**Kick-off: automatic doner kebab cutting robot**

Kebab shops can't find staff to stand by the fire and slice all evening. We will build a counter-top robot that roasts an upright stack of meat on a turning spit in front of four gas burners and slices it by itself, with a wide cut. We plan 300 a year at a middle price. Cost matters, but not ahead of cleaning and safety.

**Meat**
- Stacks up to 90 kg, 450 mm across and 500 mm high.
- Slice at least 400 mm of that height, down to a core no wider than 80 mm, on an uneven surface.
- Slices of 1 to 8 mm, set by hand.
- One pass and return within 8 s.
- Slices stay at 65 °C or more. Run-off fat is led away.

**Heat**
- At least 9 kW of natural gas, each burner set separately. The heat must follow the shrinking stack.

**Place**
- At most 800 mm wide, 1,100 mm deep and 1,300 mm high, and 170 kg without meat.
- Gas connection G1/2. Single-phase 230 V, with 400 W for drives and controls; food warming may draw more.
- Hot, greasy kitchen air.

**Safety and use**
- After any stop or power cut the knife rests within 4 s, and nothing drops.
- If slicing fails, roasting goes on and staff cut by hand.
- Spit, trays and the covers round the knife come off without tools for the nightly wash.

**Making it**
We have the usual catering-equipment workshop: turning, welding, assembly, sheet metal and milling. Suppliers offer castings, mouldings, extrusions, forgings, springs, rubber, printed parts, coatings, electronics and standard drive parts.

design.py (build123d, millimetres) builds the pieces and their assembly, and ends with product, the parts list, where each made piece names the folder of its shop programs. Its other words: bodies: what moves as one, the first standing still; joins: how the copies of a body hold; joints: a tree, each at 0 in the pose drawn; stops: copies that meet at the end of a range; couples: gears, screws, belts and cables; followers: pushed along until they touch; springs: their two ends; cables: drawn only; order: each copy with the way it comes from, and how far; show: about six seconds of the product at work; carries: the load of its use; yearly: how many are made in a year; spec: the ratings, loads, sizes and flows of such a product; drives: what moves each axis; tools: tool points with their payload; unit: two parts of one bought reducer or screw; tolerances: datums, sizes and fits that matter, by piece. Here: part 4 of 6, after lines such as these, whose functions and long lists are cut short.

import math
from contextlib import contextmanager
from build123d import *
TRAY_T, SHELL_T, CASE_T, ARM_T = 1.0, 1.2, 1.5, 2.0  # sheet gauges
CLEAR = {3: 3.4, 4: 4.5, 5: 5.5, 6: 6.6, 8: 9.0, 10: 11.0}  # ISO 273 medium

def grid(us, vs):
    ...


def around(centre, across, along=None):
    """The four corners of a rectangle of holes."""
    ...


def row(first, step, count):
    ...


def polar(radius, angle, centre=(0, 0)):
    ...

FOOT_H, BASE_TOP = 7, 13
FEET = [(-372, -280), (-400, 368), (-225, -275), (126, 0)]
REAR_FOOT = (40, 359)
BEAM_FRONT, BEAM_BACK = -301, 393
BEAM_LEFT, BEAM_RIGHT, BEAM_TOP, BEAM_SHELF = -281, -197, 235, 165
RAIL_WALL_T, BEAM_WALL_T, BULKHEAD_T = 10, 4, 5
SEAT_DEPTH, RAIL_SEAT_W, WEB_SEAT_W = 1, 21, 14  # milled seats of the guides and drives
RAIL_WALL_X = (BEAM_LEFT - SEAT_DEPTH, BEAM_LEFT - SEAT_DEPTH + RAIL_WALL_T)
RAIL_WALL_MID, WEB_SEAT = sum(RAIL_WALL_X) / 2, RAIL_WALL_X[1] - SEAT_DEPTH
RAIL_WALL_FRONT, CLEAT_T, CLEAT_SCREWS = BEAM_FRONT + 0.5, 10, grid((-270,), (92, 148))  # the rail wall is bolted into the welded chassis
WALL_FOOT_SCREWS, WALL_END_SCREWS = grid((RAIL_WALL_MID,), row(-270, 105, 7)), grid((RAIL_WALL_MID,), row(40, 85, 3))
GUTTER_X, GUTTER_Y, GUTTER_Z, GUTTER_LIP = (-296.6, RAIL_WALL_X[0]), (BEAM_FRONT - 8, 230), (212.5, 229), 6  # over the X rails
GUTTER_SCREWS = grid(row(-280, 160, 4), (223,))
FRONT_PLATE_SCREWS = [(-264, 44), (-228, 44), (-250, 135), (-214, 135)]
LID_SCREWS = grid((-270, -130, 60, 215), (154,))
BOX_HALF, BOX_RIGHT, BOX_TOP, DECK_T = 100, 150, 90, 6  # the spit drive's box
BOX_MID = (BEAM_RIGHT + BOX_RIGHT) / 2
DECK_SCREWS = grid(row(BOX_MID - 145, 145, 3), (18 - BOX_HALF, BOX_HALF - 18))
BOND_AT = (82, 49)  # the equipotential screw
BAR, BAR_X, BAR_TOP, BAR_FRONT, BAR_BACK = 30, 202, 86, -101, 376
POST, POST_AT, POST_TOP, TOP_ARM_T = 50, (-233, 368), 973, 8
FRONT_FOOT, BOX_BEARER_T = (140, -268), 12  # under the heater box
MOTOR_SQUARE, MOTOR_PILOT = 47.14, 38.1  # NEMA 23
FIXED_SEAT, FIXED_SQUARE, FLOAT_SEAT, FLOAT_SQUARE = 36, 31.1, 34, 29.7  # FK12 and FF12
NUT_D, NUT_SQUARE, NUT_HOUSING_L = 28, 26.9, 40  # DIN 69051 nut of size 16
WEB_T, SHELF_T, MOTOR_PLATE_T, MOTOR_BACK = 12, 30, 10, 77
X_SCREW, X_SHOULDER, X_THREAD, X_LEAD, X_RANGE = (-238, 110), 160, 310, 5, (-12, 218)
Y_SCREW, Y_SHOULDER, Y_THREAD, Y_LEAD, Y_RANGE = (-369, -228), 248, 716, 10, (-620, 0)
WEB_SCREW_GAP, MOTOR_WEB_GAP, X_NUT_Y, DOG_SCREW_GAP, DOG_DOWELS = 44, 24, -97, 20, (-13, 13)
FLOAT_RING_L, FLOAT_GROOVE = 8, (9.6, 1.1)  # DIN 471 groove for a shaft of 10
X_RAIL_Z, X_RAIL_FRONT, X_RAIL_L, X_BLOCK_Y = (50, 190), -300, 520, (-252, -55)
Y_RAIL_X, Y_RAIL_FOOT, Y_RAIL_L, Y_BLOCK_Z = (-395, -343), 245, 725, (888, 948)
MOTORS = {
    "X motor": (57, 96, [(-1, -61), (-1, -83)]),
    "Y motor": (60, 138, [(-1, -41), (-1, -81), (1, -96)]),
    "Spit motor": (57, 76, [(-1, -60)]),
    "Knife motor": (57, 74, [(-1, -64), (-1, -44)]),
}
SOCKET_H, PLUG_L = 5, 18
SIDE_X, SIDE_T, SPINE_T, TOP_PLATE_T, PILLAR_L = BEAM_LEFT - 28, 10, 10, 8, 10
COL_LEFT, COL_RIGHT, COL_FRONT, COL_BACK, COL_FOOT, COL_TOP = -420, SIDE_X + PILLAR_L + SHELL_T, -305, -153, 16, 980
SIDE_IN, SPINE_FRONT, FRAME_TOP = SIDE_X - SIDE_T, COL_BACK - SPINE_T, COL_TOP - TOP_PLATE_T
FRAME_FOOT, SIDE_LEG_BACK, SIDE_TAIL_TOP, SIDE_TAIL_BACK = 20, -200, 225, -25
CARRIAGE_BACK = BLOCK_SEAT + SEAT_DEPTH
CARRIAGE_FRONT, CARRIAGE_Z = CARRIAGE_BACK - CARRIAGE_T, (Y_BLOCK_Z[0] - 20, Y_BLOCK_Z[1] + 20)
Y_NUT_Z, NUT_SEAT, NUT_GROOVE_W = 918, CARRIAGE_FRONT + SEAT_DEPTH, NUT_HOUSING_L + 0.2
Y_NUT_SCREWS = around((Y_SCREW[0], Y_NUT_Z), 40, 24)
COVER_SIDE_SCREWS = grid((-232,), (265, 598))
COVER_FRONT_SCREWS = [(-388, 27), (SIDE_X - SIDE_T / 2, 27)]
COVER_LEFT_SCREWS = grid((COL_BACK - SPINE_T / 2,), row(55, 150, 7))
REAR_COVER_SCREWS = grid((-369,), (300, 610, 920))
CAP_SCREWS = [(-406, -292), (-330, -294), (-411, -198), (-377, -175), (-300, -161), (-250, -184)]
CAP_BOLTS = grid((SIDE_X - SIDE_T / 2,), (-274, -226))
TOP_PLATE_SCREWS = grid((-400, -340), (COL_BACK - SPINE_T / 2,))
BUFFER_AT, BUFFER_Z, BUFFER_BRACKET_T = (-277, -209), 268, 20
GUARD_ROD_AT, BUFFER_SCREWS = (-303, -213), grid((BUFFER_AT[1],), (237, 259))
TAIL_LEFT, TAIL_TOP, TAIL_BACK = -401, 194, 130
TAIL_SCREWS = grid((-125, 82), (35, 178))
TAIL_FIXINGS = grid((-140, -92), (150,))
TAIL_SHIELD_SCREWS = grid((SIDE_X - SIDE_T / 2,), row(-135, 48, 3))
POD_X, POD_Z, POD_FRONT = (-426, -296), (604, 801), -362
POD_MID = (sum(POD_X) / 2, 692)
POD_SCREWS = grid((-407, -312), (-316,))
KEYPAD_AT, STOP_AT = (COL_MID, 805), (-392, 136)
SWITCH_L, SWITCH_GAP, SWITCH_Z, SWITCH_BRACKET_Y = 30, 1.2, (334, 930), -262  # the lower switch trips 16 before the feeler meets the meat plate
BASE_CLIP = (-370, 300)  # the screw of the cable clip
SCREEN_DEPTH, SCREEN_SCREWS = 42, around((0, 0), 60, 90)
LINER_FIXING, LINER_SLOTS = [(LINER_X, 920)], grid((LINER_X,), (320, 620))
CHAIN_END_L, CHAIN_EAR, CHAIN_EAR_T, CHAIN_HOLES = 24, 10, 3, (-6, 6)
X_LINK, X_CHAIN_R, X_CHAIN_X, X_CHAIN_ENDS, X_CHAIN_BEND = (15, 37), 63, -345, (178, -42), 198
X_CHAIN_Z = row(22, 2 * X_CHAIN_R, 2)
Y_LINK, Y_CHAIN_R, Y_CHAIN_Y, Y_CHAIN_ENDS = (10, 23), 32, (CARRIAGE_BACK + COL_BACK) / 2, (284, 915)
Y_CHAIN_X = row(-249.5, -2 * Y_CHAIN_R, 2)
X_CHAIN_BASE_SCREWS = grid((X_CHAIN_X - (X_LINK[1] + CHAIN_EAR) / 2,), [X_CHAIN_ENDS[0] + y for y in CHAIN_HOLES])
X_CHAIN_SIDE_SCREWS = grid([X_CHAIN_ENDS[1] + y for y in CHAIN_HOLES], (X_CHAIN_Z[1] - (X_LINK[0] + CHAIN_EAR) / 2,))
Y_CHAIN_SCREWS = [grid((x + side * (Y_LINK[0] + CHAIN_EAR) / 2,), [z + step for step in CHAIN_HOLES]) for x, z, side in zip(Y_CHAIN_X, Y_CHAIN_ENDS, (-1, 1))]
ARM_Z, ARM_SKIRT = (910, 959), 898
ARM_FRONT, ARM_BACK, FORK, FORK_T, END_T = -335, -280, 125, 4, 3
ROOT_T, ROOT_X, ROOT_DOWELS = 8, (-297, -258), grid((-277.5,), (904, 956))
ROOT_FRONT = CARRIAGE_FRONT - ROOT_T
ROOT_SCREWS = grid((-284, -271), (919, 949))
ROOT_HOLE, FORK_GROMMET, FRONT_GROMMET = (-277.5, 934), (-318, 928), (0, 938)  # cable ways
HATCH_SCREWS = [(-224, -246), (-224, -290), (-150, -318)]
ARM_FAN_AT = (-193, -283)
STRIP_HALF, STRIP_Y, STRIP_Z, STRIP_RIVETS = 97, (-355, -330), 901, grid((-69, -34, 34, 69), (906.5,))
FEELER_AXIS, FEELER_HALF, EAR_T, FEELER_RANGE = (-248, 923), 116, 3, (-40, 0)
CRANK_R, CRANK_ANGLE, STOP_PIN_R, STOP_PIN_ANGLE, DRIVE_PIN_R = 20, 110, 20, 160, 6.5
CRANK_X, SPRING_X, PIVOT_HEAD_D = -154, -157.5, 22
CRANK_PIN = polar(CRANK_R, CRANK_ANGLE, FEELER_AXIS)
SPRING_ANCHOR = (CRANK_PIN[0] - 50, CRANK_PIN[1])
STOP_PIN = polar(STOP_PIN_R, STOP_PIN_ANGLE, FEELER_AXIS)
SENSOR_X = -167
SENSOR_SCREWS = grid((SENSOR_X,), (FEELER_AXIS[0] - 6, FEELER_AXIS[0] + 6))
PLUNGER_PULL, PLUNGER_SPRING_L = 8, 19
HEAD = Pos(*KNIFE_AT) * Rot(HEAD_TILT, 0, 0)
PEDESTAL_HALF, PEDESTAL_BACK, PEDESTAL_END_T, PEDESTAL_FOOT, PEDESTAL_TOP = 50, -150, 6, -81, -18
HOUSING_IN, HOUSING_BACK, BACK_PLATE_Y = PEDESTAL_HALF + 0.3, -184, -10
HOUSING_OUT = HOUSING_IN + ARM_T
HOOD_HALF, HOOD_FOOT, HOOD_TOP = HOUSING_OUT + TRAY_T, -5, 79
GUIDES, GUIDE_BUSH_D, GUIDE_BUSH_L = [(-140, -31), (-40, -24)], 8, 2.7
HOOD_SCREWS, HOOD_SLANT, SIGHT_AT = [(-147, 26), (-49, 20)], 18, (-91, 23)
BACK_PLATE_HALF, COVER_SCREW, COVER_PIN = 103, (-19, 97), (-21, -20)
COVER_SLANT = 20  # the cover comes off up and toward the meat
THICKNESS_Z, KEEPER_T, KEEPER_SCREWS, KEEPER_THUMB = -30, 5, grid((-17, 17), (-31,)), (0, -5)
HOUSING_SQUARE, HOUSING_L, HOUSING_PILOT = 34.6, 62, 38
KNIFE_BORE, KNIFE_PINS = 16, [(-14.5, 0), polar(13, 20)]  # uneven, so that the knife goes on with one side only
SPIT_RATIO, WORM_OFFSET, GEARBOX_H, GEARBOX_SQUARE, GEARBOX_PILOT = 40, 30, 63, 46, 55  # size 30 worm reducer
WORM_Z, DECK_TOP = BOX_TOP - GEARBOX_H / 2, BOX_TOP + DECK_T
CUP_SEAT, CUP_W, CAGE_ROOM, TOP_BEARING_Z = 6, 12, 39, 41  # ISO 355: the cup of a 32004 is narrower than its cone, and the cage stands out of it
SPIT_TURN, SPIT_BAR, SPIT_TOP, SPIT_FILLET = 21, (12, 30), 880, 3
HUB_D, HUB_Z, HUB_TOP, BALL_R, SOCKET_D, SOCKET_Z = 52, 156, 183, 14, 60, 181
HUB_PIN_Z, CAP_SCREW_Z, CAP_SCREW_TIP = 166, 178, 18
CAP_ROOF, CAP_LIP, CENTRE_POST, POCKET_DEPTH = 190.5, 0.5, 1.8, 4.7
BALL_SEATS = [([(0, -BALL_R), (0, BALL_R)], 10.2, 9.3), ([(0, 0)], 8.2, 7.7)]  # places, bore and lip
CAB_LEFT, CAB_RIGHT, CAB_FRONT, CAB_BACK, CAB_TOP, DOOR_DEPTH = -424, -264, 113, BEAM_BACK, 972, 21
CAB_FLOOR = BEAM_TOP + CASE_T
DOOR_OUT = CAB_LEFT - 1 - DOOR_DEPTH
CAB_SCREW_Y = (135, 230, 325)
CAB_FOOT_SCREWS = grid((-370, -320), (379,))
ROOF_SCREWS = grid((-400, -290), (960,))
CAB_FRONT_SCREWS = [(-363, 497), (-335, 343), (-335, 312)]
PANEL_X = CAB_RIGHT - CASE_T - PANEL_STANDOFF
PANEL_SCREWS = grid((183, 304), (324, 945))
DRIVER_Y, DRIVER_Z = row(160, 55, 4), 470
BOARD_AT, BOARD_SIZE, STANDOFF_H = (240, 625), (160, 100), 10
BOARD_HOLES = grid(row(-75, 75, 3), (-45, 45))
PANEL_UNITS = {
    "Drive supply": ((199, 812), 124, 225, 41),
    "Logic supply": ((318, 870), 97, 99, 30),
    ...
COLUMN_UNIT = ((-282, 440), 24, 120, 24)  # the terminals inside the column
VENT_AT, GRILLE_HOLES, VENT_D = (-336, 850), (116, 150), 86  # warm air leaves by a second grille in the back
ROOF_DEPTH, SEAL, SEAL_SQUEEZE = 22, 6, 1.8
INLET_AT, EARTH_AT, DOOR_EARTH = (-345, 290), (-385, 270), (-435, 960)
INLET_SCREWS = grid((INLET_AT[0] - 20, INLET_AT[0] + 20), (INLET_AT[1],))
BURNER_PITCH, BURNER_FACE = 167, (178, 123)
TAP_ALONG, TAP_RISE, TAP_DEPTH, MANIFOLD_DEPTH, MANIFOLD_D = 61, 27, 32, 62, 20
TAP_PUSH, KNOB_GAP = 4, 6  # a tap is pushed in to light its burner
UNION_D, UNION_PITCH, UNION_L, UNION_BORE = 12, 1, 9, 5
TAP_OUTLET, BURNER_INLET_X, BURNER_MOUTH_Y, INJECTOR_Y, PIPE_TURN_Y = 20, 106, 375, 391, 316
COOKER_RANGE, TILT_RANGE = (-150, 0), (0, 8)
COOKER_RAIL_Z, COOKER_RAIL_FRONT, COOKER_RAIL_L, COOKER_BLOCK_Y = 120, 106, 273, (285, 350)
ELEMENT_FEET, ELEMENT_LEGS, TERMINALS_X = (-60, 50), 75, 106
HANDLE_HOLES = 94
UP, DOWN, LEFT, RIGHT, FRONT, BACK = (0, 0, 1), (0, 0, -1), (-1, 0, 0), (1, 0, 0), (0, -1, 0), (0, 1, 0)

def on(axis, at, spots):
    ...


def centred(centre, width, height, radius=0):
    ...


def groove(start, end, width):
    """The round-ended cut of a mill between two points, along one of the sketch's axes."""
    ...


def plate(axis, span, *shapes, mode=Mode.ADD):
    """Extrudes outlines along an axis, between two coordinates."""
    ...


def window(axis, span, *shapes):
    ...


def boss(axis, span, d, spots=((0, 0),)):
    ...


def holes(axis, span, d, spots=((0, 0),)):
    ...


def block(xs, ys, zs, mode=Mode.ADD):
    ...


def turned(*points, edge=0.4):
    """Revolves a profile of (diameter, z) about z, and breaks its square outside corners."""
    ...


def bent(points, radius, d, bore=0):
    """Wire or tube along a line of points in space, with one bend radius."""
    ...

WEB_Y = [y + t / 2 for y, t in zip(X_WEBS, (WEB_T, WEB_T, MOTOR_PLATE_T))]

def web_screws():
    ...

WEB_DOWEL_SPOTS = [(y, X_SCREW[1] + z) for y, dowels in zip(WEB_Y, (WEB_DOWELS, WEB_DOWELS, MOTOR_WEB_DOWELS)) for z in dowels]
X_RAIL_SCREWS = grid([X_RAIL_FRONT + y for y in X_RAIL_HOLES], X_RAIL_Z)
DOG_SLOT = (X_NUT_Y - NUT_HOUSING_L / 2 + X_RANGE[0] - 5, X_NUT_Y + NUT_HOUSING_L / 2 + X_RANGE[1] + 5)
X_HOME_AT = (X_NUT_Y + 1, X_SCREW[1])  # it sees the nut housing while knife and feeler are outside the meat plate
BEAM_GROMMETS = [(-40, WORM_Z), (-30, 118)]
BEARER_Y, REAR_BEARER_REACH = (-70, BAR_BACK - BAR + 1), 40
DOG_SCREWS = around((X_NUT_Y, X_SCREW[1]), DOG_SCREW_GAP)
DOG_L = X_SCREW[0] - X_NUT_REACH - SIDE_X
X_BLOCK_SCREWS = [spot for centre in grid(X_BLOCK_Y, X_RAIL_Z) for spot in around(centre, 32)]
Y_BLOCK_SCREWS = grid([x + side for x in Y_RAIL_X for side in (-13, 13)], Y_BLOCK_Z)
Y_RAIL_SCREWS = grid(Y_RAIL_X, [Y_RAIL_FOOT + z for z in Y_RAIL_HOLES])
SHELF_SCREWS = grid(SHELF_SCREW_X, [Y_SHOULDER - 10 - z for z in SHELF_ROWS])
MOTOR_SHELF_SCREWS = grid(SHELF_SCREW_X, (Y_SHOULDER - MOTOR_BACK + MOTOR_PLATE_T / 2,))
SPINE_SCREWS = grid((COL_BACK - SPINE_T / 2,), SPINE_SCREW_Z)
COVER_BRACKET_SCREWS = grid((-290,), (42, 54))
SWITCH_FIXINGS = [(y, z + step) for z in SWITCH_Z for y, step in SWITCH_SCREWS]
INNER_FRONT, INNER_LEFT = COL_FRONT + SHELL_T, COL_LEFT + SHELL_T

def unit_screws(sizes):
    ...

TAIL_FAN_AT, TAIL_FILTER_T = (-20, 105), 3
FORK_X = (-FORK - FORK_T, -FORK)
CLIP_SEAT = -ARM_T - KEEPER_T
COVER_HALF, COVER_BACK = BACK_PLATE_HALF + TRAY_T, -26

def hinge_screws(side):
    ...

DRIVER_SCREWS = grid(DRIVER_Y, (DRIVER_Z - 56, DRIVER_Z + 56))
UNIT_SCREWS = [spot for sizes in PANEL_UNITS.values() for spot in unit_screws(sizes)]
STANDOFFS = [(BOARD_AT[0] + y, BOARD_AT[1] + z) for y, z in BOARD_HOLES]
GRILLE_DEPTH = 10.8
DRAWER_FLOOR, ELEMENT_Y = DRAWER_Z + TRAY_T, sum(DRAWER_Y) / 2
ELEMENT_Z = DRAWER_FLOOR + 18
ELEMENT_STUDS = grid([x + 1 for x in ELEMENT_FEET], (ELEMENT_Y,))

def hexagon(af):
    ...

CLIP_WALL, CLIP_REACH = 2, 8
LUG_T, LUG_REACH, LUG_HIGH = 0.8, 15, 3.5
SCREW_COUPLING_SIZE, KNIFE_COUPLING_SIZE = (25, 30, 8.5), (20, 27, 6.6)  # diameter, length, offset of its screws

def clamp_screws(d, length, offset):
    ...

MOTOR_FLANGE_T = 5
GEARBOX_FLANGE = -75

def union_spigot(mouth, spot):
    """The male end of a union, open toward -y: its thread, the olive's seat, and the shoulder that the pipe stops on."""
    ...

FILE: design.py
def make_plaque():
    with BuildPart() as part:
        plate("y", (-7, 1), centred((0, 0), *BURNER_FACE))
        ports = [(x + 4.5 * (k % 2), z) for k, z in enumerate(row(-55, 7.85, 15)) for x in row(-83, 9, 19)]
        window("y", (-7, 1), *([polar(2.4, 90 * n, port) for n in range(4)] for port in ports))
    return part.part


def make_thermocouple():
    """z = 0 is the burner wall's front; its tip is bent over the plaque, toward -x."""
    with BuildPart() as part:
        turned((0, 2), (10, 2), (10, 0), (6, 0), (6, -16), (0, -16), edge=0)
        bent([(0, 0, 2), (0, 0, 9.2), (-28, 0, 9.2)], 5, 3)
    return part.part


def make_gas_tap():
    """z = 0 is the control panel's face, y is up. Its saddle clamps the manifold, its outlet points down."""
    with BuildPart() as part:
        boss("z", (-MANIFOLD_DEPTH + 8, -14), 20)
        boss("y", (-9, 9), 28, [(0, -MANIFOLD_DEPTH)])
        boss("y", (UNION_L - TAP_OUTLET, 0), 14, [(0, -TAP_DEPTH)])
        union_spigot(-TAP_OUTLET, (0, -TAP_DEPTH))
        holes("y", (-12, 12), MANIFOLD_D, [(0, -MANIFOLD_DEPTH)])
        holes("z", (-MANIFOLD_DEPTH, -14), 5)
        holes("z", (-42, -14), 8.06)
        holes("z", (-42 - TAP_PUSH, -22), 12.06)
        holes("y", (-TAP_OUTLET, 0), UNION_BORE, [(0, -TAP_DEPTH)])
    return part.part


def make_tap_plug():
    with BuildPart() as part:
        boss("z", (-41.97, -22.03), 12)
        boss("z", (-22.03, KNOB_GAP + 12), 8)
        holes("z", (-42, TAP_PUSH - TAP_DEPTH + 2), 5)
        window("y", (-7, 0), groove((0, -TAP_DEPTH), (0, TAP_PUSH - TAP_DEPTH), 4))
        block((-5, 5), (2.5, 5), (KNOB_GAP, KNOB_GAP + 12), Mode.SUBTRACT)
    return part.part


TAP_MARKS = [(4, 180), (7, 90), (5, 30)]  # off, full flame and low flame: size and angle


def make_control_knob(d, stem, top, marks=()):
    """A disc with a bar grip, on a spindle with a flat; z = 0 is its skirt."""
    with BuildPart() as part:
        turned((0, 0), (d, 0), (d, 6), (d - 2, 7), (0, 7), edge=0)
        plate("z", (5, 20), [(-0.22 * d, -6.5, 1), (0.3 * d, -3, 1), (0.3 * d, 3, 1), (-0.22 * d, 6.5, 1)])
        for size, angle in marks:
            holes("z", (6.4, 7), size, [polar(0.36 * d, angle)])
        with BuildSketch() as socket:
            Circle(stem / 2)
            with Locations((0, 0.31 * stem)):
                Rectangle(stem, stem, align=(Align.CENTER, Align.MIN), mode=Mode.SUBTRACT)
        extrude(socket.sketch, amount=top, mode=Mode.SUBTRACT)
    return part.part


STAR_STUD = 78


def make_star_knob():
    """z = 0 is its tip."""
    with BuildPart() as part:
        turned((0, 0), (2, 0), (8, 3), (8, STAR_STUD), (0, STAR_STUD), edge=0)
        boss("z", (STAR_STUD, STAR_STUD + 8), 18)
        plate("z", (STAR_STUD + 8, STAR_STUD + 20), [(*polar(25, 60 * k + 15), 4) for k in range(6)])
    return part.part


def make_handle():
    half = HANDLE_HOLES / 2
    with BuildPart() as part:
        plate("y", (-8.5, 8.5), [(-half - 9, 0), (-half + 9, 0), (-half + 15, 27, 5), (half - 15, 27, 5), (half - 9, 0), (half + 9, 0), (half - 3, 41, 9), (-half + 3, 41, 9)])
        chamfer([e for e in part.edges() if abs(abs(e.center().Y) - 8.5) < 1e-6 and e.center().Z > 1], 2)
        holes("z", (0, 12), 6, grid((-half, half), (0,)))
    return part.part


def make_thermostat():
    with BuildPart() as part:
        plate("z", (-32, -ARM_T), centred((0, 0), 26, 36, 3))
        boss("z", (-ARM_T, 5.5), 10)
        holes("z", (-14, 5.5), 6.06)
    return part.part


def make_thermostat_spindle():
    with BuildPart() as part:
        boss("z", (-14, 17), 6)
        block((-4, 4), (1.86, 4), (6, 17), Mode.SUBTRACT)
    return part.part


def make_gland():
    with BuildPart() as part:
        turned((0, -8), (12, -8), (12, 5.5), (16.8, 5.5), (16.8, 16), (15.9, 17.1), (12, 22), (0, 22), edge=0)
        plate("z", (0, 3.5), hexagon(15))
        holes("z", (-8, 22), 6.5)
    return part.part


def make_element():
    """A sheathed element on two feet, about the drawer's middle."""
    with BuildPart() as part:
        half = [(135, ELEMENT_LEGS), (-125, ELEMENT_LEGS), (-125, 25), (80, 25)]
        bent([(x, y, ELEMENT_Z - DRAWER_FLOOR) for x, y in [(x, -y) for x, y in half] + half[::-1]], 24, 8)
        for x in ELEMENT_FEET:
            block((x - 6, x + 6), (-80, 80), (0, 1.5))
            block((x - 6, x - 4.5), (-80, 80), (0, 16))
        holes("z", (0, 1.5), CLEAR[4], [(x, 0) for x, _ in ELEMENT_STUDS])
    return part.part


def make_plug():
    """CEE 7/7; z = 0 is where its pins leave it."""
    with BuildPart() as part:
        turned((0, 0), (36, 0), (36, 16), (18, 22), (12, 34), (0, 34), edge=0)
        boss("z", (-19, 0), 4.8, [(-9.5, 0), (9.5, 0)])
    return part.part


# ---------------------------------------------------------------- where each copy sits, in the order of assembly

PLACES, BODIES, JOINS, ORDER = {}, {"frame": []}, [], []
open_steps, open_body = [ORDER], ["frame"]
HERE = Location()


def at(point, z=UP, x=None):
    return Plane(point, x_dir=x, z_dir=z).location


def towards(place, way=UP):
    """A direction of a place, in the machine."""
    return tuple(round(v, 6) for v in (place * Pos(way)).position - place.position)


def motion(way, travel):
    return {"path": way} if isinstance(way, list) else {"from": way, "travel": travel}


def copy_of(piece, place, owner=None):
    PLACES.setdefault(piece, []).append(place)
    name = f"{piece}-{len(PLACES[piece])}"
    BODIES.setdefault(owner or open_body[-1], []).append(name)
    return name


def join(kind, first, *others):
    JOINS.extend([*(n if n[-1].isdigit() and "-" in n else n + "-1" for n in (first, other)), kind] for other in others)


def fit(piece, *places, way=UP, travel=120, owner=None, **joins):
    """One step: copies of a piece come from a way, and are joined to what the keywords name."""
    names = [copy_of(piece, place, owner) for place in places or (HERE,)]
    open_steps[-1].append({"put": names, **motion(way, travel)})
    for kind, others in joins.items():
        for name in names:
            join(kind, name, *([others] if isinstance(others, str) else others))
    return names


def unit(*parts, way=UP, travel=120):
    """The parts of one bought unit, each as (piece, place, body)."""
    names = [copy_of(*part) for part in parts]
    open_steps[-1].append({"put": names, **motion(way, travel)})
    return names


def screws(size, way, points, frame=HERE, then=None, aside=None):
    """Screws from a way; in a tight spot they are first brought there from a second way. Those of the drives and guides get thread-locker."""
    out = Vector(towards(frame, way)) * (int(size.rpartition("x")[2]) + 2)
    fit(size, *(frame * at(point, way) for point in points), way=[out, Vector(towards(frame, then)) * 120] if then else towards(frame, way), travel=out.length + 2)
    if aside:
        open_steps[-1][-1]["aside"] = aside


def rail_screws(size, way, points, blocks, shift):
    """The blocks are run along their rail to uncover the screws under them."""
    along = Vector(shift).normalized()
    seats = [PLACES[blocks][k].position.dot(along) for k in range(len(PLACES[blocks]))]
    covered = [point for point in points if any(abs(Vector(point).dot(along) - seat) < 40 for seat in seats)]
    screws(size, way, [point for point in points if point not in covered])
    screws(size, way, covered, aside={f"{blocks}-{k + 1}": shift for k in range(len(seats))})


def motor_screws(flange):
    screws("Cap screw M4x12", DOWN, on("z", -MOTOR_FLANGE_T, around((0, 0), MOTOR_SQUARE)), flange)


def motor_plugs(motor, flange):
    """Gives the places where the leads leave the plugs."""
    square, _, sockets = MOTORS[motor]
    places = [flange * at((side * square / 2, 0, z), (side, 0, 0)) for side, z in sockets]
    for place in places:
        fit("Motor plug", place, way=towards(place), travel=SOCKET_H + 3)
    return [tuple((place * Pos(0, 0, PLUG_L)).position) for place in places]


def panel_nut(face, t):
    fit("Panel nut", face * Pos(0, 0, -t - 5), way=towards(face, DOWN), travel=45)


def clinch_nuts(sheet, way, points, d=4, frame=HERE):
    return fit(f"Clinch nut M{d}", *(frame * at(point, way) for point in points), way=towards(frame, way), travel=6, press=sheet)


def cable_clip(d, point, way, along):
    """Gives the middle of its eye."""
    place = at(point, way, along)
    fit(f"Cable clip {d}", place, way=way, travel=30)
    screws("Cap screw M4x8", UP, [(0, 0, CLIP_WALL)], place)
    return (place * Pos(0, d / 2 + CLIP_REACH, d / 2 + CLIP_WALL)).position


def earth_stud(d, point, inward, t, tail, sheet=None):
    """A screw through a wall, or a flush stud in the sheet named, with a serrated washer, the wire's lug and a nut on it; gives the lug's barrel."""
    stud = at(point, inward, tail)
    if sheet:
        fit(f"Clinch stud M{d}x{2 * d}", stud, way=towards(stud, DOWN), travel=12, press=sheet)
    else:
        screws(f"Button screw M{d}x{2 * d + 2}", DOWN, [(0, 0, 0)], stud)
    for k, piece in enumerate(("Lock washer", "Earth lug", "Nut")):
        fit(f"{piece} M{d}", stud * Pos(0, 0, t + k * LUG_T), way=inward, travel=15)
    return tuple((stud * Pos(LUG_REACH, 0, t + LUG_T + LUG_HIGH)).position)


@contextmanager
def body(name):
    open_body.append(name)
    yield
    open_body.pop()


@contextmanager
def group(name, way=UP, travel=300):
    """What is built on the bench first, and then fitted as one."""
    open_steps.append([])
    yield
    steps = open_steps.pop()
    open_steps[-1] += [{"group": name, "steps": steps}, {"put": ["@" + name], **motion(way, travel)}]


def screw_drive(axis, frame, nut_z, thread, carrier, fixed, fixed_t, motor):
    """A ball screw with its nut, its fixed unit and its motor."""
    along, against, spun = towards(frame), towards(frame, DOWN), axis + " screw"
    nut, coupling = frame * Pos(0, 0, nut_z), frame * Pos(0, 0, -39)
    shaft, _ = unit((f"{axis} ball screw", frame, spun), (f"{axis} ball nut", nut, carrier))
    fit(f"{axis} nut housing", nut, way=against, travel=nut_z + 100, owner=carrier)
    with body(carrier):
        screws("Cap screw M5x16", UP, on("z", NUT_HOUSING_L + 10, around((0, 0), NUT_SQUARE)), nut)
    with group(f"{axis} fixed end", against, 60):
        fit(fixed, frame * Pos(0, 0, -10 - fixed_t))
        unit(("Fixed unit", frame), ("Fixed sleeve", frame, spun), way=along, travel=45)
        screws("Cap screw M4x20", UP, on("z", 0, around((0, 0), FIXED_SQUARE)), frame)
    with group(f"{axis} motor", [Vector(against) * 16, Vector(towards(frame, RIGHT)) * 80]):
        flange = frame * Pos(0, 0, -MOTOR_BACK)
        fit(motor, flange)
        _, rotor = unit((f"{axis} motor", flange), (f"{axis} rotor", flange, spun), way=against, travel=40)
        motor_screws(flange)
        with body(spun):
            fit("Screw coupling", coupling, way=along, travel=40, clamp=(rotor, shaft))
    with body(spun):
        screws("Cap screw M3x10", FRONT, clamp_screws(*SCREW_COUPLING_SIZE), coupling)


# The chassis, TIG welded in a jig
fit("Base plate")
fit("Post", Pos(*POST_AT, BASE_TOP), weld="Base plate")
fit("Post cap", weld="Post")
fit("Beam wall", way=RIGHT, weld="Base plate")
fit("Front bulkhead", way=FRONT, weld="Beam wall")
fit("Wall cleat", way=LEFT, weld=("Base plate", "Front bulkhead"))
fit("Rear bulkhead", way=BACK, weld=("Beam wall", "Post"))
for side, turn in ((1, 0), (-1, 180)):
    with group(f"cross beam {turn}"):
        beam, = fit("Cross beam", Pos(BOX_MID, side * BOX_HALF) * Rot(0, 0, turn))
        fit("Weld nut M6", *(at((x, y, BOX_TOP - 3), DOWN) for x, y in DECK_SCREWS if y * side > 0), way=DOWN, travel=20, weld=beam)
    join("weld", beam, "Base plate", "Beam wall")
with group("box end", RIGHT, 120):
    fit("Box end")
    fit("Weld nut M6", at((BOX_RIGHT, *BOND_AT), LEFT), way=LEFT, travel=20, weld="Box end")
join("weld", "Box end", "Cross beam-1", "Cross beam-2")
with group("heater box", FRONT):
    fit("Heater box")
    fit("Box bearer", way=DOWN, weld="Heater box")
    fit("Box angle", way=DOWN, weld="Heater box")
join("weld", "Heater box", "Beam wall", "Cross beam-2")
join("weld", "Box bearer", "Cross beam-2")

fit("Rear bar", Pos(BEAM_RIGHT, BAR_BACK - ARM_T - BAR / 2, BAR_TOP), way=RIGHT, weld="Beam wall")
fit("Bar stay", Pos(BOX_RIGHT + 3, -45, BAR_TOP), way=RIGHT, weld="Box end")
fit("Side bar", Pos(BAR_X, BAR_FRONT, BAR_TOP) * Rot(0, 0, 90), way=RIGHT, weld=("Rear bar", "Bar stay"))
fit("Bar stop", Pos(BAR_X, BAR_FRONT, BAR_TOP), way=FRONT, weld="Side bar")
fit("Bar cap", Pos(BAR_X, BAR_BACK - ARM_T, BAR_TOP), way=BACK, weld="Side bar")
fit("Rear leg", Pos(*REAR_FOOT, FOOT_H), way=BACK, weld="Rear bar")
fit("Rear bearer", Pos(-20, BEARER_Y[1]), weld="Rear bar")
SLIDE_STOPS = (COOKER_BLOCK_Y[0] + COOKER_RANGE[0] - 29.5 - 5, COOKER_BLOCK_Y[1] + 29.5)
fit("Slide stop", *(Pos(BEAM_RIGHT, y, COOKER_RAIL_Z) for y in SLIDE_STOPS), way=RIGHT, travel=40, weld="Beam wall")
fit("Rail wall", way=LEFT)
screws("Cap screw M6x20", LEFT, on("x", RAIL_WALL_X[0], CLEAT_SCREWS))  # shimmed until the wall stands plumb
screws("Button screw M5x16", DOWN, on("z", FOOT_H, WALL_FOOT_SCREWS))
screws("Button screw M5x16", BACK, on("y", BEAM_BACK + BEAM_WALL_T, WALL_END_SCREWS))
fit("Grommet 24x4", *(at(spot, RIGHT) for spot in on("x", BEAM_RIGHT, BEAM_GROMMETS)), way=RIGHT, travel=10, snap="Beam wall")
fit("Foot", *(Pos(*spot) for spot in (*FEET, REAR_FOOT, FRONT_FOOT)), way=DOWN, travel=12)
screws("Cap screw M6x10", RIGHT, [(BOX_RIGHT + 3, *BOND_AT)])
BASE_EYE = cable_clip(16, (*BASE_CLIP, BASE_TOP), UP, BACK)
fit("X chain foot", at((X_CHAIN_X, X_CHAIN_ENDS[0], BASE_TOP), UP, LEFT), travel=30)
screws("Cap screw M4x8", UP, on("z", BASE_TOP + CHAIN_EAR_T, X_CHAIN_BASE_SCREWS))

# The spit drive
SPIT = Rot(0, 0, SPIT_TURN)
WORM = at((GEARBOX_FLANGE, WORM_OFFSET, WORM_Z), RIGHT, BACK)
with group("spit drive"):  # each bearing is pressed on the ring that is tight, or backed there through the housing's open foot
    fit("Spit housing", Pos(0, 0, DECK_TOP))
    unit(("Taper cup", Pos(0, 0, DECK_TOP + CUP_SEAT)), ("Taper cone", Pos(0, 0, DECK_TOP + CUP_SEAT), "spit"))
    fit("Spit shaft", SPIT, travel=140, owner="spit", press="Taper cone")
    fit("Circlip", SPIT * Pos(0, 0, DECK_TOP + 4.8), way=DOWN, travel=75, owner="spit", snap="Spit shaft")
    fit("Bearing spacer", Pos(0, 0, DECK_TOP + CUP_SEAT + CUP_W))
    unit(("Outer ring 6905", Pos(0, 0, DECK_TOP + TOP_BEARING_Z)), ("Inner ring 6905", Pos(0, 0, DECK_TOP + TOP_BEARING_Z), "spit"))
    join("press", "Inner ring 6905", "Spit shaft")
    join("press", "Spit housing", "Taper cup", "Outer ring 6905")
    fit("Spit seal", Pos(0, 0, DECK_TOP + 51), press="Spit housing")
    fit("Key", SPIT, way=towards(SPIT, RIGHT), travel=10, owner="spit")
    with group("deck", DOWN, 140):
        fit("Deck")
        fit("Front bearer", Pos(0, BEARER_Y[0]), weld="Deck")
    with group("spit gearbox", DOWN, 80):
        unit(("Gearbox", Pos(0, 0, BOX_TOP)), ("Worm wheel", SPIT * Pos(0, 0, BOX_TOP), "spit"), ("Worm", WORM, "spit rotor"))
        unit(("Spit motor", WORM), ("Spit rotor", WORM, "spit rotor"), way=LEFT, travel=40)
        motor_screws(WORM)
        SPIT_PLUG, = motor_plugs("Spit motor", WORM)
    screws("Cap screw M6x25", UP, on("z", DECK_TOP + 8, around((0, 0), GEARBOX_SQUARE)))
    with body("spit"):
        with group("hub", travel=30):
            fit("Hub cap", SPIT)
            fit("Drive ball", *(SPIT * Pos(*spot, HUB_TOP + 5) for spot in BALL_SEATS[0][0]), way=DOWN, travel=25)
            fit("Centre ball", Pos(0, 0, HUB_TOP + CENTRE_POST + 4), way=DOWN, travel=25)
            fit("Hub", SPIT, way=DOWN, travel=20)
            for side in (FRONT, BACK):
                screws("Set screw M5x8", side, [(0, side[1] * (CAP_SCREW_TIP + 8), CAP_SCREW_Z)], SPIT)
        fit("Dowel 6x50", SPIT * at((-25, 0, HUB_PIN_Z), RIGHT), way=towards(SPIT, RIGHT), travel=55, press="Hub")
screws("Cap screw M6x16", UP, on("z", DECK_TOP, DECK_SCREWS))

# The X axis
X_FRAME, X_WEB_NAMES = at((X_SCREW[0], X_SHOULDER, X_SCREW[1]), FRONT, RIGHT), ("Floating web", "Fixed web", "Motor web")
with group("X drive", [(2 * SEAT_DEPTH, 0, 0), (0, 0, 300)]):
    screw_drive("X", X_FRAME, X_SHOULDER - X_NUT_Y - NUT_HOUSING_L / 2, X_THREAD, "column", "Fixed web", WEB_T, "Motor web")
    with group("X floating end", FRONT, 30):
        end = X_FRAME * Pos(0, 0, X_THREAD)
        fit("Floating web", end * Pos(0, 0, 8))
        unit(("Floating unit", end), ("Floating ring", end, "X screw"), way=BACK, travel=30)
        screws("Cap screw M4x16", DOWN, on("z", 1, around((0, 0), FLOAT_SQUARE)), end)
    fit("Screw circlip", end * Pos(0, 0, FLOAT_RING_L), way=FRONT, travel=20, owner="X screw", snap="X ball screw")
screws("Cap screw M6x20", LEFT, on("x", RAIL_WALL_X[0], web_screws()))
for web, y in zip(X_WEB_NAMES, WEB_Y):  # the screw is dialled in parallel to the rail seats; then wall and webs are reamed together, and pinned
    fit("Dowel 4x20", *(at(spot, RIGHT) for spot in on("x", RAIL_WALL_X[0], WEB_DOWEL_SPOTS) if spot[1] == y), way=LEFT, travel=25, press=("Rail wall", web))
X_PLUGS = motor_plugs("X motor", X_FRAME * Pos(0, 0, -MOTOR_BACK))
X_SWITCH_FACE = X_SCREW[0] + 22 + SWITCH_GAP
fit("Proximity switch", at((X_SWITCH_FACE, *X_HOME_AT), LEFT), way=RIGHT, travel=25)
fit("Thin nut M8x1", at((BEAM_RIGHT, *X_HOME_AT), RIGHT), way=RIGHT, travel=20)
for y, way in zip(DOG_SLOT, (BACK, FRONT)):
    fit("X buffer", at((RAIL_WALL_MID, y, X_SCREW[1]), way, RIGHT), way=LEFT, travel=20, glue="Rail wall")
for z in X_RAIL_Z:
    unit(("X rail", at((BEAM_LEFT, X_RAIL_FRONT, z), LEFT, UP)), *(("X block", at((BEAM_LEFT, y, z), LEFT, UP), "column") for y in X_BLOCK_Y), way=LEFT)
rail_screws("Cap screw M5x16", LEFT, on("x", BEAM_LEFT - 9, X_RAIL_SCREWS), "X block", (0, 100, 0))
fit("Rail gutter", way=LEFT)  # bedded on the wall in silicone
screws("Button screw M4x8", LEFT, on("x", GUTTER_X[1] - SHELL_T, GUTTER_SCREWS))
fit("Beam lid")
screws("Button screw M4x6", RIGHT, on("x", BEAM_RIGHT + CASE_T, LID_SCREWS))
fit("Beam front", way=FRONT)
screws("Button screw M5x8", FRONT, on("y", BEAM_FRONT - BULKHEAD_T - ARM_T, FRONT_PLATE_SCREWS))

# The column with the Y axis
Y_FRAME, Y_SWITCH_FACE = at((*Y_SCREW, Y_SHOULDER), UP, FRONT), Y_SCREW[1] - 20 - SWITCH_GAP
with body("column"):
    with group("drive dog", LEFT, 120):
        dog = at((SIDE_X, X_NUT_Y, X_SCREW[1]), RIGHT, BACK)
        fit("Drive dog", dog)
        fit("Dowel 5x12", *(dog * Pos(x, 0, DOG_L - 6) for x in DOG_DOWELS), way=RIGHT, travel=10, press="Drive dog")
    with group("column frame", LEFT):
        fit("Side plate")
        fit("Spine", way=LEFT)
        screws("Cap screw M5x20", RIGHT, on("x", SIDE_X, SPINE_SCREWS))
        with group("buffer bracket", RIGHT, 60):
            fit("Buffer bracket")
            fit("Guard rod", Pos(*GUARD_ROD_AT, BUFFER_Z), weld="Buffer bracket")
            fit("Buffer", Pos(*BUFFER_AT, BUFFER_Z), travel=12)
        screws("Cap screw M6x20", LEFT, on("x", SIDE_IN, BUFFER_SCREWS))
        fit("X chain head", at((SIDE_IN, X_CHAIN_ENDS[1], X_CHAIN_Z[1]), LEFT, DOWN), way=LEFT, travel=30)
        screws("Cap screw M4x10", LEFT, on("x", SIDE_IN - CHAIN_EAR_T, X_CHAIN_SIDE_SCREWS))
    screws("Cap screw M5x16", LEFT, on("x", SIDE_IN, X_BLOCK_SCREWS))
    screws("Cap screw M6x60", LEFT, on("x", SIDE_IN, DOG_SCREWS))
    fit("Tail shield", travel=20)
    screws("Button screw M4x8", UP, on("z", SIDE_TAIL_TOP + CASE_T, TAIL_SHIELD_SCREWS))
    for x in Y_RAIL_X:
        unit(("Y rail", at((x, SPINE_FRONT, Y_RAIL_FOOT), FRONT, RIGHT)), *(("Y block", at((x, SPINE_FRONT, z), FRONT, RIGHT), "arm") for z in Y_BLOCK_Z), way=FRONT, travel=160)
    rail_screws("Cap screw M4x16", FRONT, on("y", SPINE_FRONT - 7, Y_RAIL_SCREWS), "Y block", (0, 0, -150))
    with body("arm"):
        with group("carriage", travel=120):
            fit("Carriage")
            fit("Y chain end", at((Y_CHAIN_X[1], CARRIAGE_BACK, Y_CHAIN_ENDS[1]), BACK, RIGHT), way=BACK, travel=30)
            screws("Cap screw M4x16", FRONT, on("y", CARRIAGE_FRONT, Y_CHAIN_SCREWS[1]))
        screws("Cap screw M4x16", FRONT, on("y", CARRIAGE_FRONT, Y_BLOCK_SCREWS))
    with group("Y drive", FRONT, 160):
        screw_drive("Y", Y_FRAME, Y_NUT_Z - NUT_HOUSING_L / 2 - Y_SHOULDER, Y_THREAD, "arm", "Fixed shelf", SHELF_T, "Motor shelf")
    screws("Cap screw M6x25", BACK, on("y", COL_BACK, SHELF_SCREWS))
    screws("Cap screw M6x20", BACK, on("y", COL_BACK, MOTOR_SHELF_SCREWS))
    Y_PLUGS = motor_plugs("Y motor", Y_FRAME * Pos(0, 0, -MOTOR_BACK))
    with body("arm"):
        screws("Cap screw M5x60", FRONT, on("y", Y_SCREW[1] - 20, Y_NUT_SCREWS))
    for z, switch in zip(SWITCH_Z, ("Limit switch", "Proximity switch")):
        with group(f"switch at {z}", FRONT):
            fit("Switch bracket", Pos(0, 0, z))
            fit(switch, at((Y_SCREW[0], Y_SWITCH_FACE, z), BACK), way=FRONT, travel=30)
            for y, way in ((SWITCH_BRACKET_Y, BACK), (SWITCH_BRACKET_Y - ARM_T, FRONT)):
                fit("Thin nut M8x1", at((Y_SCREW[0], y, z), way), way=way, travel=20)
    screws("Cap screw M4x10", LEFT, on("x", SIDE_IN - ARM_T, SWITCH_FIXINGS))
    with group("cover bracket", LEFT):
        fit("Cover bracket")
        clinch_nuts("Cover bracket", BACK, on("y", INNER_FRONT + ARM_T, COVER_FRONT_SCREWS[:1]))
    screws("Cap screw M4x10", LEFT, on("x", SIDE_IN - ARM_T, COVER_BRACKET_SCREWS))
    fit("Column terminals", at((SIDE_IN, *COLUMN_UNIT[0]), LEFT, FRONT), way=LEFT)
    screws("Cap screw M4x10", LEFT, on("x", SIDE_IN - 2, unit_screws(COLUMN_UNIT)))

# The arm with its feeler
FEELER = at((-FORK, *FEELER_AXIS), RIGHT, BACK)
CRANK = at((CRANK_X, *FEELER_AXIS), RIGHT, BACK)
PLUNGER = at((FORK + END_T, *FEELER_AXIS), RIGHT, BACK)
with body("arm"):
    with group("arm", [(0, -2, 0), (0, 0, 100)]):
        fit("Arm floor")
        clinch_nuts("Arm floor", UP, on("z", ARM_Z[0] + ARM_T, HATCH_SCREWS))
        fit("Arm front", way=FRONT, weld="Arm floor")
        with group("fork plate"):
            fit("Fork plate")
            fit("Dowel 6x40", at((CRANK_X - 1, *STOP_PIN), RIGHT), way=RIGHT, travel=45, weld="Fork plate")
            fit("Spring pin 3x36", at((-FORK, *SPRING_ANCHOR), LEFT), way=RIGHT, travel=40, press="Fork plate")
        join("weld", "Fork plate", "Arm floor", "Arm front")
        fit("Arm flank", weld=("Arm floor", "Fork plate"))
        fit("Arm back", weld=("Arm floor", "Fork plate"))
        fit("Arm top", weld=("Arm front", "Arm flank", "Arm back"))
        fit("Arm root", way=BACK, weld=("Arm front", "Arm flank", "Arm top"))
        fit("Arm end", way=RIGHT, weld=("Arm front", "Arm back", "Arm top"))
        fit("Plunger barrel", PLUNGER, way=RIGHT, travel=10, weld="Arm end")
        with group("splash strip", DOWN, 30):
            fit("Strip holder")
            fit("Splash strip", way=FRONT, travel=20)
            fit("Long rivet", *(at(spot, FRONT) for spot in on("y", STRIP_Y[1], STRIP_RIVETS)), way=FRONT, travel=8)
        join("weld", "Strip holder", "Arm floor")
        with group("pedestal", FRONT):
            fit("Pedestal", HEAD)
            for side, inward in ((-1, RIGHT), (1, LEFT)):
                fit("Weld nut M4", *(HEAD * at(spot, inward) for spot in on("x", side * (PEDESTAL_HALF - ARM_T), GUIDES)), way=inward, travel=20, weld="Pedestal")
            fit("Pedestal end", HEAD, way=FRONT, weld="Pedestal")
        join("weld", "Pedestal", "Arm front", "Arm top")
        fit("Thickness nut", HEAD * at((0, PEDESTAL_BACK - PEDESTAL_END_T, THICKNESS_Z), FRONT), way=towards(HEAD, FRONT), travel=10, press="Pedestal end")
        fit("Grommet 16x4", at((FORK_X[0], *FORK_GROMMET), LEFT), way=[(-8, 0, 0), (-15, 30, 0), (0, 0, -40)], snap="Fork plate")
        fit("Grommet 16x2", at((FRONT_GROMMET[0], ARM_FRONT, FRONT_GROMMET[1]), FRONT), way=FRONT, travel=8, snap="Arm front")
        with group("feeler bearings", RIGHT, 30):
            fit("Pivot housing", FEELER)
            for z, way in ((-4, RIGHT), (-22, LEFT)):
                outer, _ = unit(("Outer ring 686", FEELER * Pos(0, 0, z)), ("Inner ring 686", FEELER * Pos(0, 0, z), "feeler"), way=way, travel=10)
                join("press", outer, "Pivot housing")
        join("glue", "Pivot housing", "Fork plate")  # retaining compound, as on the pivot
        with body("feeler"):
            with group("feeler pivot", RIGHT, 45):
                fit("Feeler pivot", FEELER)
                fit("Dowel 3x7", FEELER * Pos(0, -DRIVE_PIN_R, 2), way=RIGHT, travel=10, press="Feeler pivot")
            join("glue", "Feeler pivot", "Inner ring 686-1", "Inner ring 686-2")
            fit("Shim ring", CRANK * Pos(0, 0, 6), way=[(-12, 0, 0), (0, 0, -30)])
            with group("crank", [(-10, 0, 0), (0, 0, -50)]):
                fit("Feeler crank", CRANK)
                fit("Spring pin 3x12", at((CRANK_X + 6, *CRANK_PIN), LEFT), way=LEFT, travel=15, press="Feeler crank")
            screws("Set screw M3x4", FRONT, [(0, -6.99, 3)], CRANK)
            fit("Magnet", FEELER * Pos(0, 0, -35), way=[(-3, 0, 0), (0, 0, -30)], glue="Feeler pivot")
        fit("Feeler spring", at((SPRING_X, SPRING_ANCHOR[0] + 1.5, SPRING_ANCHOR[1]), BACK), way=[(-8, 0, 0), (0, 0, -50)])
        with group("hatch", DOWN, 40):
            fit("Hatch")
            fit("Arm fan", Pos(*ARM_FAN_AT, ARM_Z[0]))
            fit("Angle sensor", Pos(SENSOR_X, FEELER_AXIS[0], ARM_Z[0]))
            screws("Button screw M3x8", DOWN, on("z", ARM_Z[0] - SHELL_T, around(ARM_FAN_AT, 32) + SENSOR_SCREWS))
        screws("Button screw M4x6", DOWN, on("z", ARM_Z[0] - SHELL_T, HATCH_SCREWS))
        fit("Plunger spring", PLUNGER * Pos(0, 0, 3), way=LEFT, travel=30)
        fit("Plunger", PLUNGER, way=LEFT, travel=60, owner="plunger")
        fit("Ball knob", PLUNGER * Pos(0, 0, 28), way=RIGHT, travel=25, owner="plunger")
        with body("feeler"), group("feeler", [(4.5, 0, 0), (0, 60, 0)]):
            fit("Feeler", Pos(0, *FEELER_AXIS))
            for x, way in ((-FEELER_HALF - EAR_T, LEFT), (FEELER_HALF, RIGHT)):
                fit("Feeler ear", Pos(x, *FEELER_AXIS), way=way, weld="Feeler")
        open_steps[-1][-1]["aside"] = dict.fromkeys(("Plunger-1", "Ball knob-1"), (PLUNGER_PULL, 0, 0))
    screws("Button screw M6x20", BACK, on("y", CARRIAGE_BACK, ROOT_SCREWS))  # low heads: the Y chain's bend passes over them at the top of the stroke
    fit("Hardened dowel", *(at(spot, BACK) for spot in on("y", ROOT_FRONT + 1, ROOT_DOWELS)), way=BACK, travel=20, press="Arm root")
    fit("Grommet 16x20", at((ROOT_HOLE[0], CARRIAGE_BACK, ROOT_HOLE[1]), BACK), way=BACK, travel=25, snap="Arm root")

# The cutting head
KNIFE = HEAD * at((0, 0, 0), BACK, RIGHT)
HEAD_UP, TO_MEAT, FROM_MEAT = towards(HEAD), towards(HEAD, BACK), towards(HEAD, FRONT)
THICKNESS = HEAD * at((0, HOUSING_BACK, THICKNESS_Z), FRONT, RIGHT)
KNIFE_MOTOR_Z, KNIFE_COUPLING = BACK_PLATE_Y - HOUSING_L, KNIFE * Pos(0, 0, -41.5)
with body("head"):
    with group("cutting unit", HEAD_UP, 150):
        fit("Back plate", HEAD)
        for side, inward in ((-1, RIGHT), (1, LEFT)):
            fit("Clinch stud M3x6", HEAD * at((side * (BACK_PLATE_HALF - ARM_T), *COVER_PIN), (side, 0, 0)), way=inward, travel=10, press="Back plate")
        fit("Housing side", HEAD * Pos(-HOUSING_OUT), HEAD * Pos(HOUSING_IN), way=FROM_MEAT, weld="Back plate")
        for k, (side, inward) in enumerate(((-1, RIGHT), (1, LEFT)), 1):
            fit("Weld nut M5", *(HEAD * at(spot, inward) for spot in on("x", side * HOUSING_IN, HOOD_SCREWS)), way=inward, travel=20, weld=f"Housing side-{k}")
            fit("Weld nut M5", HEAD * at((side * (BACK_PLATE_HALF - ARM_T), *COVER_SCREW), inward, UP), way=inward, travel=20, weld="Back plate")
        fit("Housing rear", HEAD, way=FROM_MEAT, weld=("Housing side-1", "Housing side-2"))
        fit("Keeper", HEAD, way=[Vector(TO_MEAT) * 20, Vector(HEAD_UP) * 90])
        screws("Button screw M3x6", FRONT, on("y", HOUSING_BACK, KEEPER_SCREWS), HEAD)
        fit("Thumb screw", HEAD * at((KEEPER_THUMB[0], HOUSING_BACK, KEEPER_THUMB[1]), FRONT), way=FROM_MEAT, travel=12)
        with group("knife drive", [Vector(FROM_MEAT) * 28, Vector(HEAD_UP) * 150]):  # on the bench, where a sleeve backs the front bearing through the open housing
            fit("Spindle housing", KNIFE * Pos(0, 0, BACK_PLATE_Y))
            unit(("Outer ring 6001", KNIFE * Pos(0, 0, -25.5)), ("Inner ring 6001", KNIFE * Pos(0, 0, -25.5), "knife"), way=TO_MEAT, travel=45)
            fit("Spindle seal", KNIFE * Pos(0, 0, -17), way=TO_MEAT, travel=15, press="Spindle housing")
            with body("knife"), group("spindle", TO_MEAT, 60):
                fit("Spindle", KNIFE)
                fit("Dowel 3x6", *(KNIFE * Pos(*spot, -5) for spot in KNIFE_PINS), way=TO_MEAT, travel=10, press="Spindle")
            unit(("Outer ring 6001", KNIFE * Pos(0, 0, -41.5)), ("Inner ring 6001", KNIFE * Pos(0, 0, -41.5), "knife"), way=FROM_MEAT, travel=45)
            join("press", "Spindle housing", "Outer ring 6001-1", "Outer ring 6001-2")
            join("press", "Spindle", "Inner ring 6001-1", "Inner ring 6001-2")
            flange = KNIFE * Pos(0, 0, KNIFE_MOTOR_Z)
            with group("knife motor", FROM_MEAT, 40):
                unit(("Knife motor", flange * Rot(0, 0, -90)), ("Knife rotor", flange, "knife"))
                with body("knife"):
                    fit("Knife coupling", KNIFE_COUPLING, way=TO_MEAT, travel=20, clamp=("Knife rotor", "Spindle"))
                    screws("Cap screw M3x8", FRONT, clamp_screws(*KNIFE_COUPLING_SIZE)[1:], KNIFE_COUPLING)
            motor_screws(flange)
            with body("knife"):
                screws("Cap screw M3x8", FRONT, clamp_screws(*KNIFE_COUPLING_SIZE)[:1], KNIFE_COUPLING, then=FRONT)
        screws("Button screw M4x8", UP, on("z", BACK_PLATE_Y + ARM_T, around((0, 0), HOUSING_SQUARE)), KNIFE)
        KNIFE_PLUG, HALL_PLUG = motor_plugs("Knife motor", flange * Rot(0, 0, -90))
    for side in (LEFT, RIGHT):
        with body("arm"):
            fit("Guide bush", *(HEAD * at(spot, side) for spot in on("x", side[0] * PEDESTAL_HALF, GUIDES)), way=side, travel=10)
            screws("Button screw M4x10", side, on("x", side[0] * (PEDESTAL_HALF + GUIDE_BUSH_L + 1), GUIDES), HEAD)
    fit("Spring washer", THICKNESS, way=FROM_MEAT, travel=10)
    with body("thickness knob"):
        fit("Thickness screw", THICKNESS, way=FROM_MEAT, travel=45)
        fit("E-clip", THICKNESS * Pos(0, 0, CLIP_SEAT - 0.7), way=towards(HEAD, DOWN), travel=30)
    fit("Hood", HEAD, way=FROM_MEAT, travel=200)
    for side in (LEFT, RIGHT):
        fit("Thumb screw", *(HEAD * at(spot, side) for spot in on("x", side[0] * HOOD_HALF, HOOD_SCREWS)), way=side, travel=12)
    with body("knife"):
        fit("Knife", KNIFE, way=TO_MEAT, travel=30)
        fit("Knife screw", KNIFE, way=TO_MEAT, travel=15)
    fit("Knife cover", HEAD, way=[Vector(towards(HEAD, (0, *polar(30, 90 - COVER_SLANT)))), Vector(TO_MEAT) * 40])
    for side in (LEFT, RIGHT):
        fit("Cover screw", HEAD * at((side[0] * COVER_HALF, *COVER_SCREW), side), way=side, travel=12)

# The column's top, covers and controls
STOP = at((STOP_AT[0], COL_FRONT, STOP_AT[1]), FRONT, RIGHT)

with body("column"):
    with group("rear cover", BACK, 100):
        fit("Rear cover")
        fit("Wear strip", way=UP, travel=740)
        fit("Long rivet", *(at(spot, BACK) for spot in on("y", COL_BACK + SHELL_T, LINER_FIXING)), way=BACK, travel=8)
        fit("Shoulder rivet", *(at(spot, BACK) for spot in on("y", COL_BACK + SHELL_T, LINER_SLOTS)), way=FRONT, travel=8, stake="Rear cover")
        fit("Y chain end", at((Y_CHAIN_X[0], COL_BACK, Y_CHAIN_ENDS[0]), FRONT, LEFT), way=[(0, -2, 0), (-60, 0, 0)])
        screws("Button screw M4x6", BACK, on("y", COL_BACK + SHELL_T, Y_CHAIN_SCREWS[0]))
    screws("Button screw M4x8", BACK, on("y", COL_BACK + SHELL_T, REAR_COVER_SCREWS))
    with group("top plate", travel=40):
        end = Y_FRAME * Pos(0, 0, Y_THREAD)
        fit("Top plate")
        unit(("Floating unit", end), ("Floating ring", end, "Y screw"), way=DOWN, travel=30)
        screws("Cap screw M4x14", DOWN, on("z", 1, around((0, 0), FLOAT_SQUARE)), end)
        fit("Top buffer", Pos(-290, (CARRIAGE_FRONT + CARRIAGE_BACK) / 2, FRAME_TOP - 4), way=DOWN, travel=10, glue="Top plate")
    fit("Screw circlip", end * Pos(0, 0, FLOAT_RING_L), travel=20, owner="Y screw", snap="Y ball screw")
    screws("Cap screw M4x12", UP, on("z", COL_TOP - 4.4, TOP_PLATE_SCREWS))
    with group("tail", [(-8, 0, 0), (0, 8, 0), (-150, 0, 0)]):
        fit("Tail")
        clinch_nuts("Tail", RIGHT, on("x", TAIL_LEFT + SHELL_T + CASE_T, TAIL_SCREWS))
    screws("Cap screw M4x10", LEFT, on("x", SIDE_IN - CASE_T, TAIL_FIXINGS))
    with group("tail lid", LEFT, 40):
        fit("Tail lid")
        for piece, behind in (("Tail filter", 0), ("Tail fan", TAIL_FILTER_T)):
            fit(piece, at((TAIL_LEFT + SHELL_T + behind, *TAIL_FAN_AT), RIGHT, BACK), way=RIGHT)
        screws("Button screw M4x10", LEFT, on("x", TAIL_LEFT, around(TAIL_FAN_AT, 50)))
    screws("Button screw M4x8", LEFT, on("x", TAIL_LEFT, TAIL_SCREWS))
    fit("Cover pillar", *(at(spot, RIGHT) for spot in on("x", SIDE_X, COVER_SIDE_SCREWS)), way=RIGHT, travel=10)
    with group("front cover", FRONT, 200):
        fit("Front cover")
        middle = (POD_SCREWS[0][0] + POD_SCREWS[1][0]) / 2
        for z, inward, turn in ((POD_Z[1] - SHELL_T, DOWN, 0), (POD_Z[0] + SHELL_T, UP, 180)):
            with group(f"pod bracket {turn}", FRONT):
                bracket, = fit("Pod bracket", Pos(middle, COL_FRONT, z) * Rot(0, turn, 0))
                clinch_nuts(bracket, inward, on("z", z + inward[2] * ARM_T, POD_SCREWS))
            join("weld", bracket, "Front cover")
        with group("pod", FRONT, 80):
            fit("Pod")
            for x, way in ((POD_X[0], LEFT), (POD_X[1] - SHELL_T, RIGHT)):
                fit("Pod side", Pos(x), way=way, weld="Pod")
            face = at((POD_MID[0], POD_FRONT, POD_MID[1]), FRONT, RIGHT)
            unit(("Screen", face), ("Screen glass", face), way=FRONT, travel=60)
            fit("Screen bracket", *(face * Pos(0, y) for x, y in SCREEN_SCREWS if x > 0), way=BACK, travel=70)
            screws("Button screw M4x8", DOWN, on("z", -SCREEN_DEPTH - CASE_T, SCREEN_SCREWS), face)
        for z, way in zip(POD_Z, (DOWN, UP)):
            screws("Button screw M4x6", way, on("z", z, POD_SCREWS))
        fit("Keypad", at((KEYPAD_AT[0], COL_FRONT, KEYPAD_AT[1]), FRONT, RIGHT), way=FRONT, glue="Front cover")
        fit("Stop plate", STOP, way=FRONT)
        unit(("Stop switch", STOP * Pos(0, 0, 1)), ("Stop button", STOP * Pos(0, 0, 1), "stop button"), way=FRONT, travel=60)
        panel_nut(STOP, SHELL_T)
    screws("Button screw M4x8", FRONT, on("y", COL_FRONT, COVER_FRONT_SCREWS))
    screws("Button screw M4x8", LEFT, on("x", COL_LEFT, COVER_LEFT_SCREWS))
    screws("Button screw M4x6", RIGHT, on("x", COL_RIGHT, COVER_SIDE_SCREWS))
    fit("Column cap")
    screws("Button screw M4x8", UP, on("z", COL_TOP + ARM_T, CAP_SCREWS))
    screws("Hex bolt M6x20", UP, on("z", COL_TOP + ARM_T, CAP_BOLTS))

# The cabinet
BOARD = at((PANEL_X + ARM_T - STANDOFF_H, *BOARD_AT), LEFT, FRONT)
SEAL_X, SEAL_Z = CAB_LEFT + SEAL_SQUEEZE - SEAL / 2, (COL_FOOT + 2 * SHELL_T, CAB_TOP - SHELL_T)
SEAL_Y = (CAB_FRONT + SHELL_T + SEAL / 2, CAB_BACK - SHELL_T - SEAL / 2)


def on_door(spot, x=DOOR_OUT):
    return at((x, *spot), LEFT, FRONT)


def grille(name, face, mat):
    spots = around((0, 0), *GRILLE_HOLES)
    with group(name, towards(face), 30):
        cover, = fit("Grille", face)
        fit("Cover spacer", *(face * Pos(*spot) for spot in spots), way=towards(face, DOWN), travel=20, weld=cover)  # TIG tacked, so that none drops at a filter change
        fit(mat, face, way=towards(face, DOWN))
    screws("Button screw M4x16", UP, on("z", GRILLE_DEPTH, spots), face)


with group("cabinet"):
    fit("Cabinet")
    clinch_nuts("Cabinet", FRONT, on("y", CAB_BACK - CASE_T, around(VENT_AT, *GRILLE_HOLES)))
    fit("Cabinet floor", way=DOWN, travel=260, weld="Cabinet")
    fit("Cabinet foot", way=DOWN, weld="Cabinet")
    clinch_nuts("Cabinet", FRONT, on("y", CAB_BACK - CASE_T, hinge_screws(1)))
    grille("rear grille", at((VENT_AT[0], CAB_BACK, VENT_AT[1]), BACK, LEFT), "Outlet filter")
    with group("cable duct", [(0, 40, 0), (-140, 0, 0)]):
        fit("Cable duct")
        clinch_nuts("Cable duct", BACK, on("y", CAB_FRONT + CASE_T + ARM_T, CAB_FRONT_SCREWS), 5)
    screws("Button screw M5x8", FRONT, on("y", CAB_FRONT, CAB_FRONT_SCREWS))
    CABINET_LUG = earth_stud(5, (EARTH_AT[0], CAB_BACK, EARTH_AT[1]), FRONT, CASE_T, UP)
screws("Hex bolt M5x12", UP, on("z", CAB_FLOOR + ARM_T, grid((RAIL_WALL_MID,), CAB_SCREW_Y)))
screws("Button screw M5x8", UP, on("z", BASE_TOP + ARM_T, CAB_FOOT_SCREWS), then=(0.2, -1, 0))
with group("panel", LEFT, 200):
    fit("Panel")
    fit("Panel standoff", *(at(spot, RIGHT) for spot in on("x", PANEL_X, PANEL_SCREWS)), way=LEFT, travel=20, press="Panel")
    clinch_nuts("Panel", RIGHT, on("x", PANEL_X + ARM_T, DRIVER_SCREWS + UNIT_SCREWS))
    fit("Standoff", *(at(spot, LEFT) for spot in on("x", PANEL_X + ARM_T, STANDOFFS)), way=RIGHT, travel=15, press="Panel")
    fit("Main board", BOARD, way=LEFT)
    screws("Button screw M3x6", UP, on("z", 1.6, BOARD_HOLES), BOARD)
    for name, sizes in PANEL_UNITS.items():
        fit(name, on_door(sizes[0], PANEL_X), way=LEFT)
        screws("Cap screw M4x8", LEFT, on("x", PANEL_X - 2, unit_screws(sizes)))
    fit("Stepper driver", *(on_door((y, DRIVER_Z), PANEL_X) for y in DRIVER_Y[:3]), way=LEFT)
    fit("Knife driver", on_door((DRIVER_Y[3], DRIVER_Z), PANEL_X), way=LEFT)
    screws("Cap screw M4x8", LEFT, on("x", PANEL_X - 3, DRIVER_SCREWS))
screws("Button screw M5x12", RIGHT, on("x", CAB_RIGHT, PANEL_SCREWS))
fit("Mains inlet", at((INLET_AT[0], CAB_BACK, INLET_AT[1]), BACK, LEFT), way=BACK, travel=40)
screws("Button screw M3x8", BACK, on("y", CAB_BACK + 3, INLET_SCREWS))
fit("Nut M3", *(at(spot, FRONT) for spot in on("y", CAB_BACK - CASE_T, INLET_SCREWS)), way=FRONT, travel=40)
with group("roof", travel=60):
    fit("Cabinet roof")
    clinch_nuts("Cabinet roof", BACK, on("y", CAB_FRONT + CASE_T + ARM_T, ROOF_SCREWS), 5)
    clinch_nuts("Cabinet roof", FRONT, on("y", CAB_BACK - CASE_T - ARM_T, ROOF_SCREWS), 5)
join("glue", "Cabinet roof", "Cabinet")
screws("Button screw M5x8", FRONT, on("y", CAB_FRONT, ROOF_SCREWS))
screws("Button screw M5x8", BACK, on("y", CAB_BACK, ROOF_SCREWS))
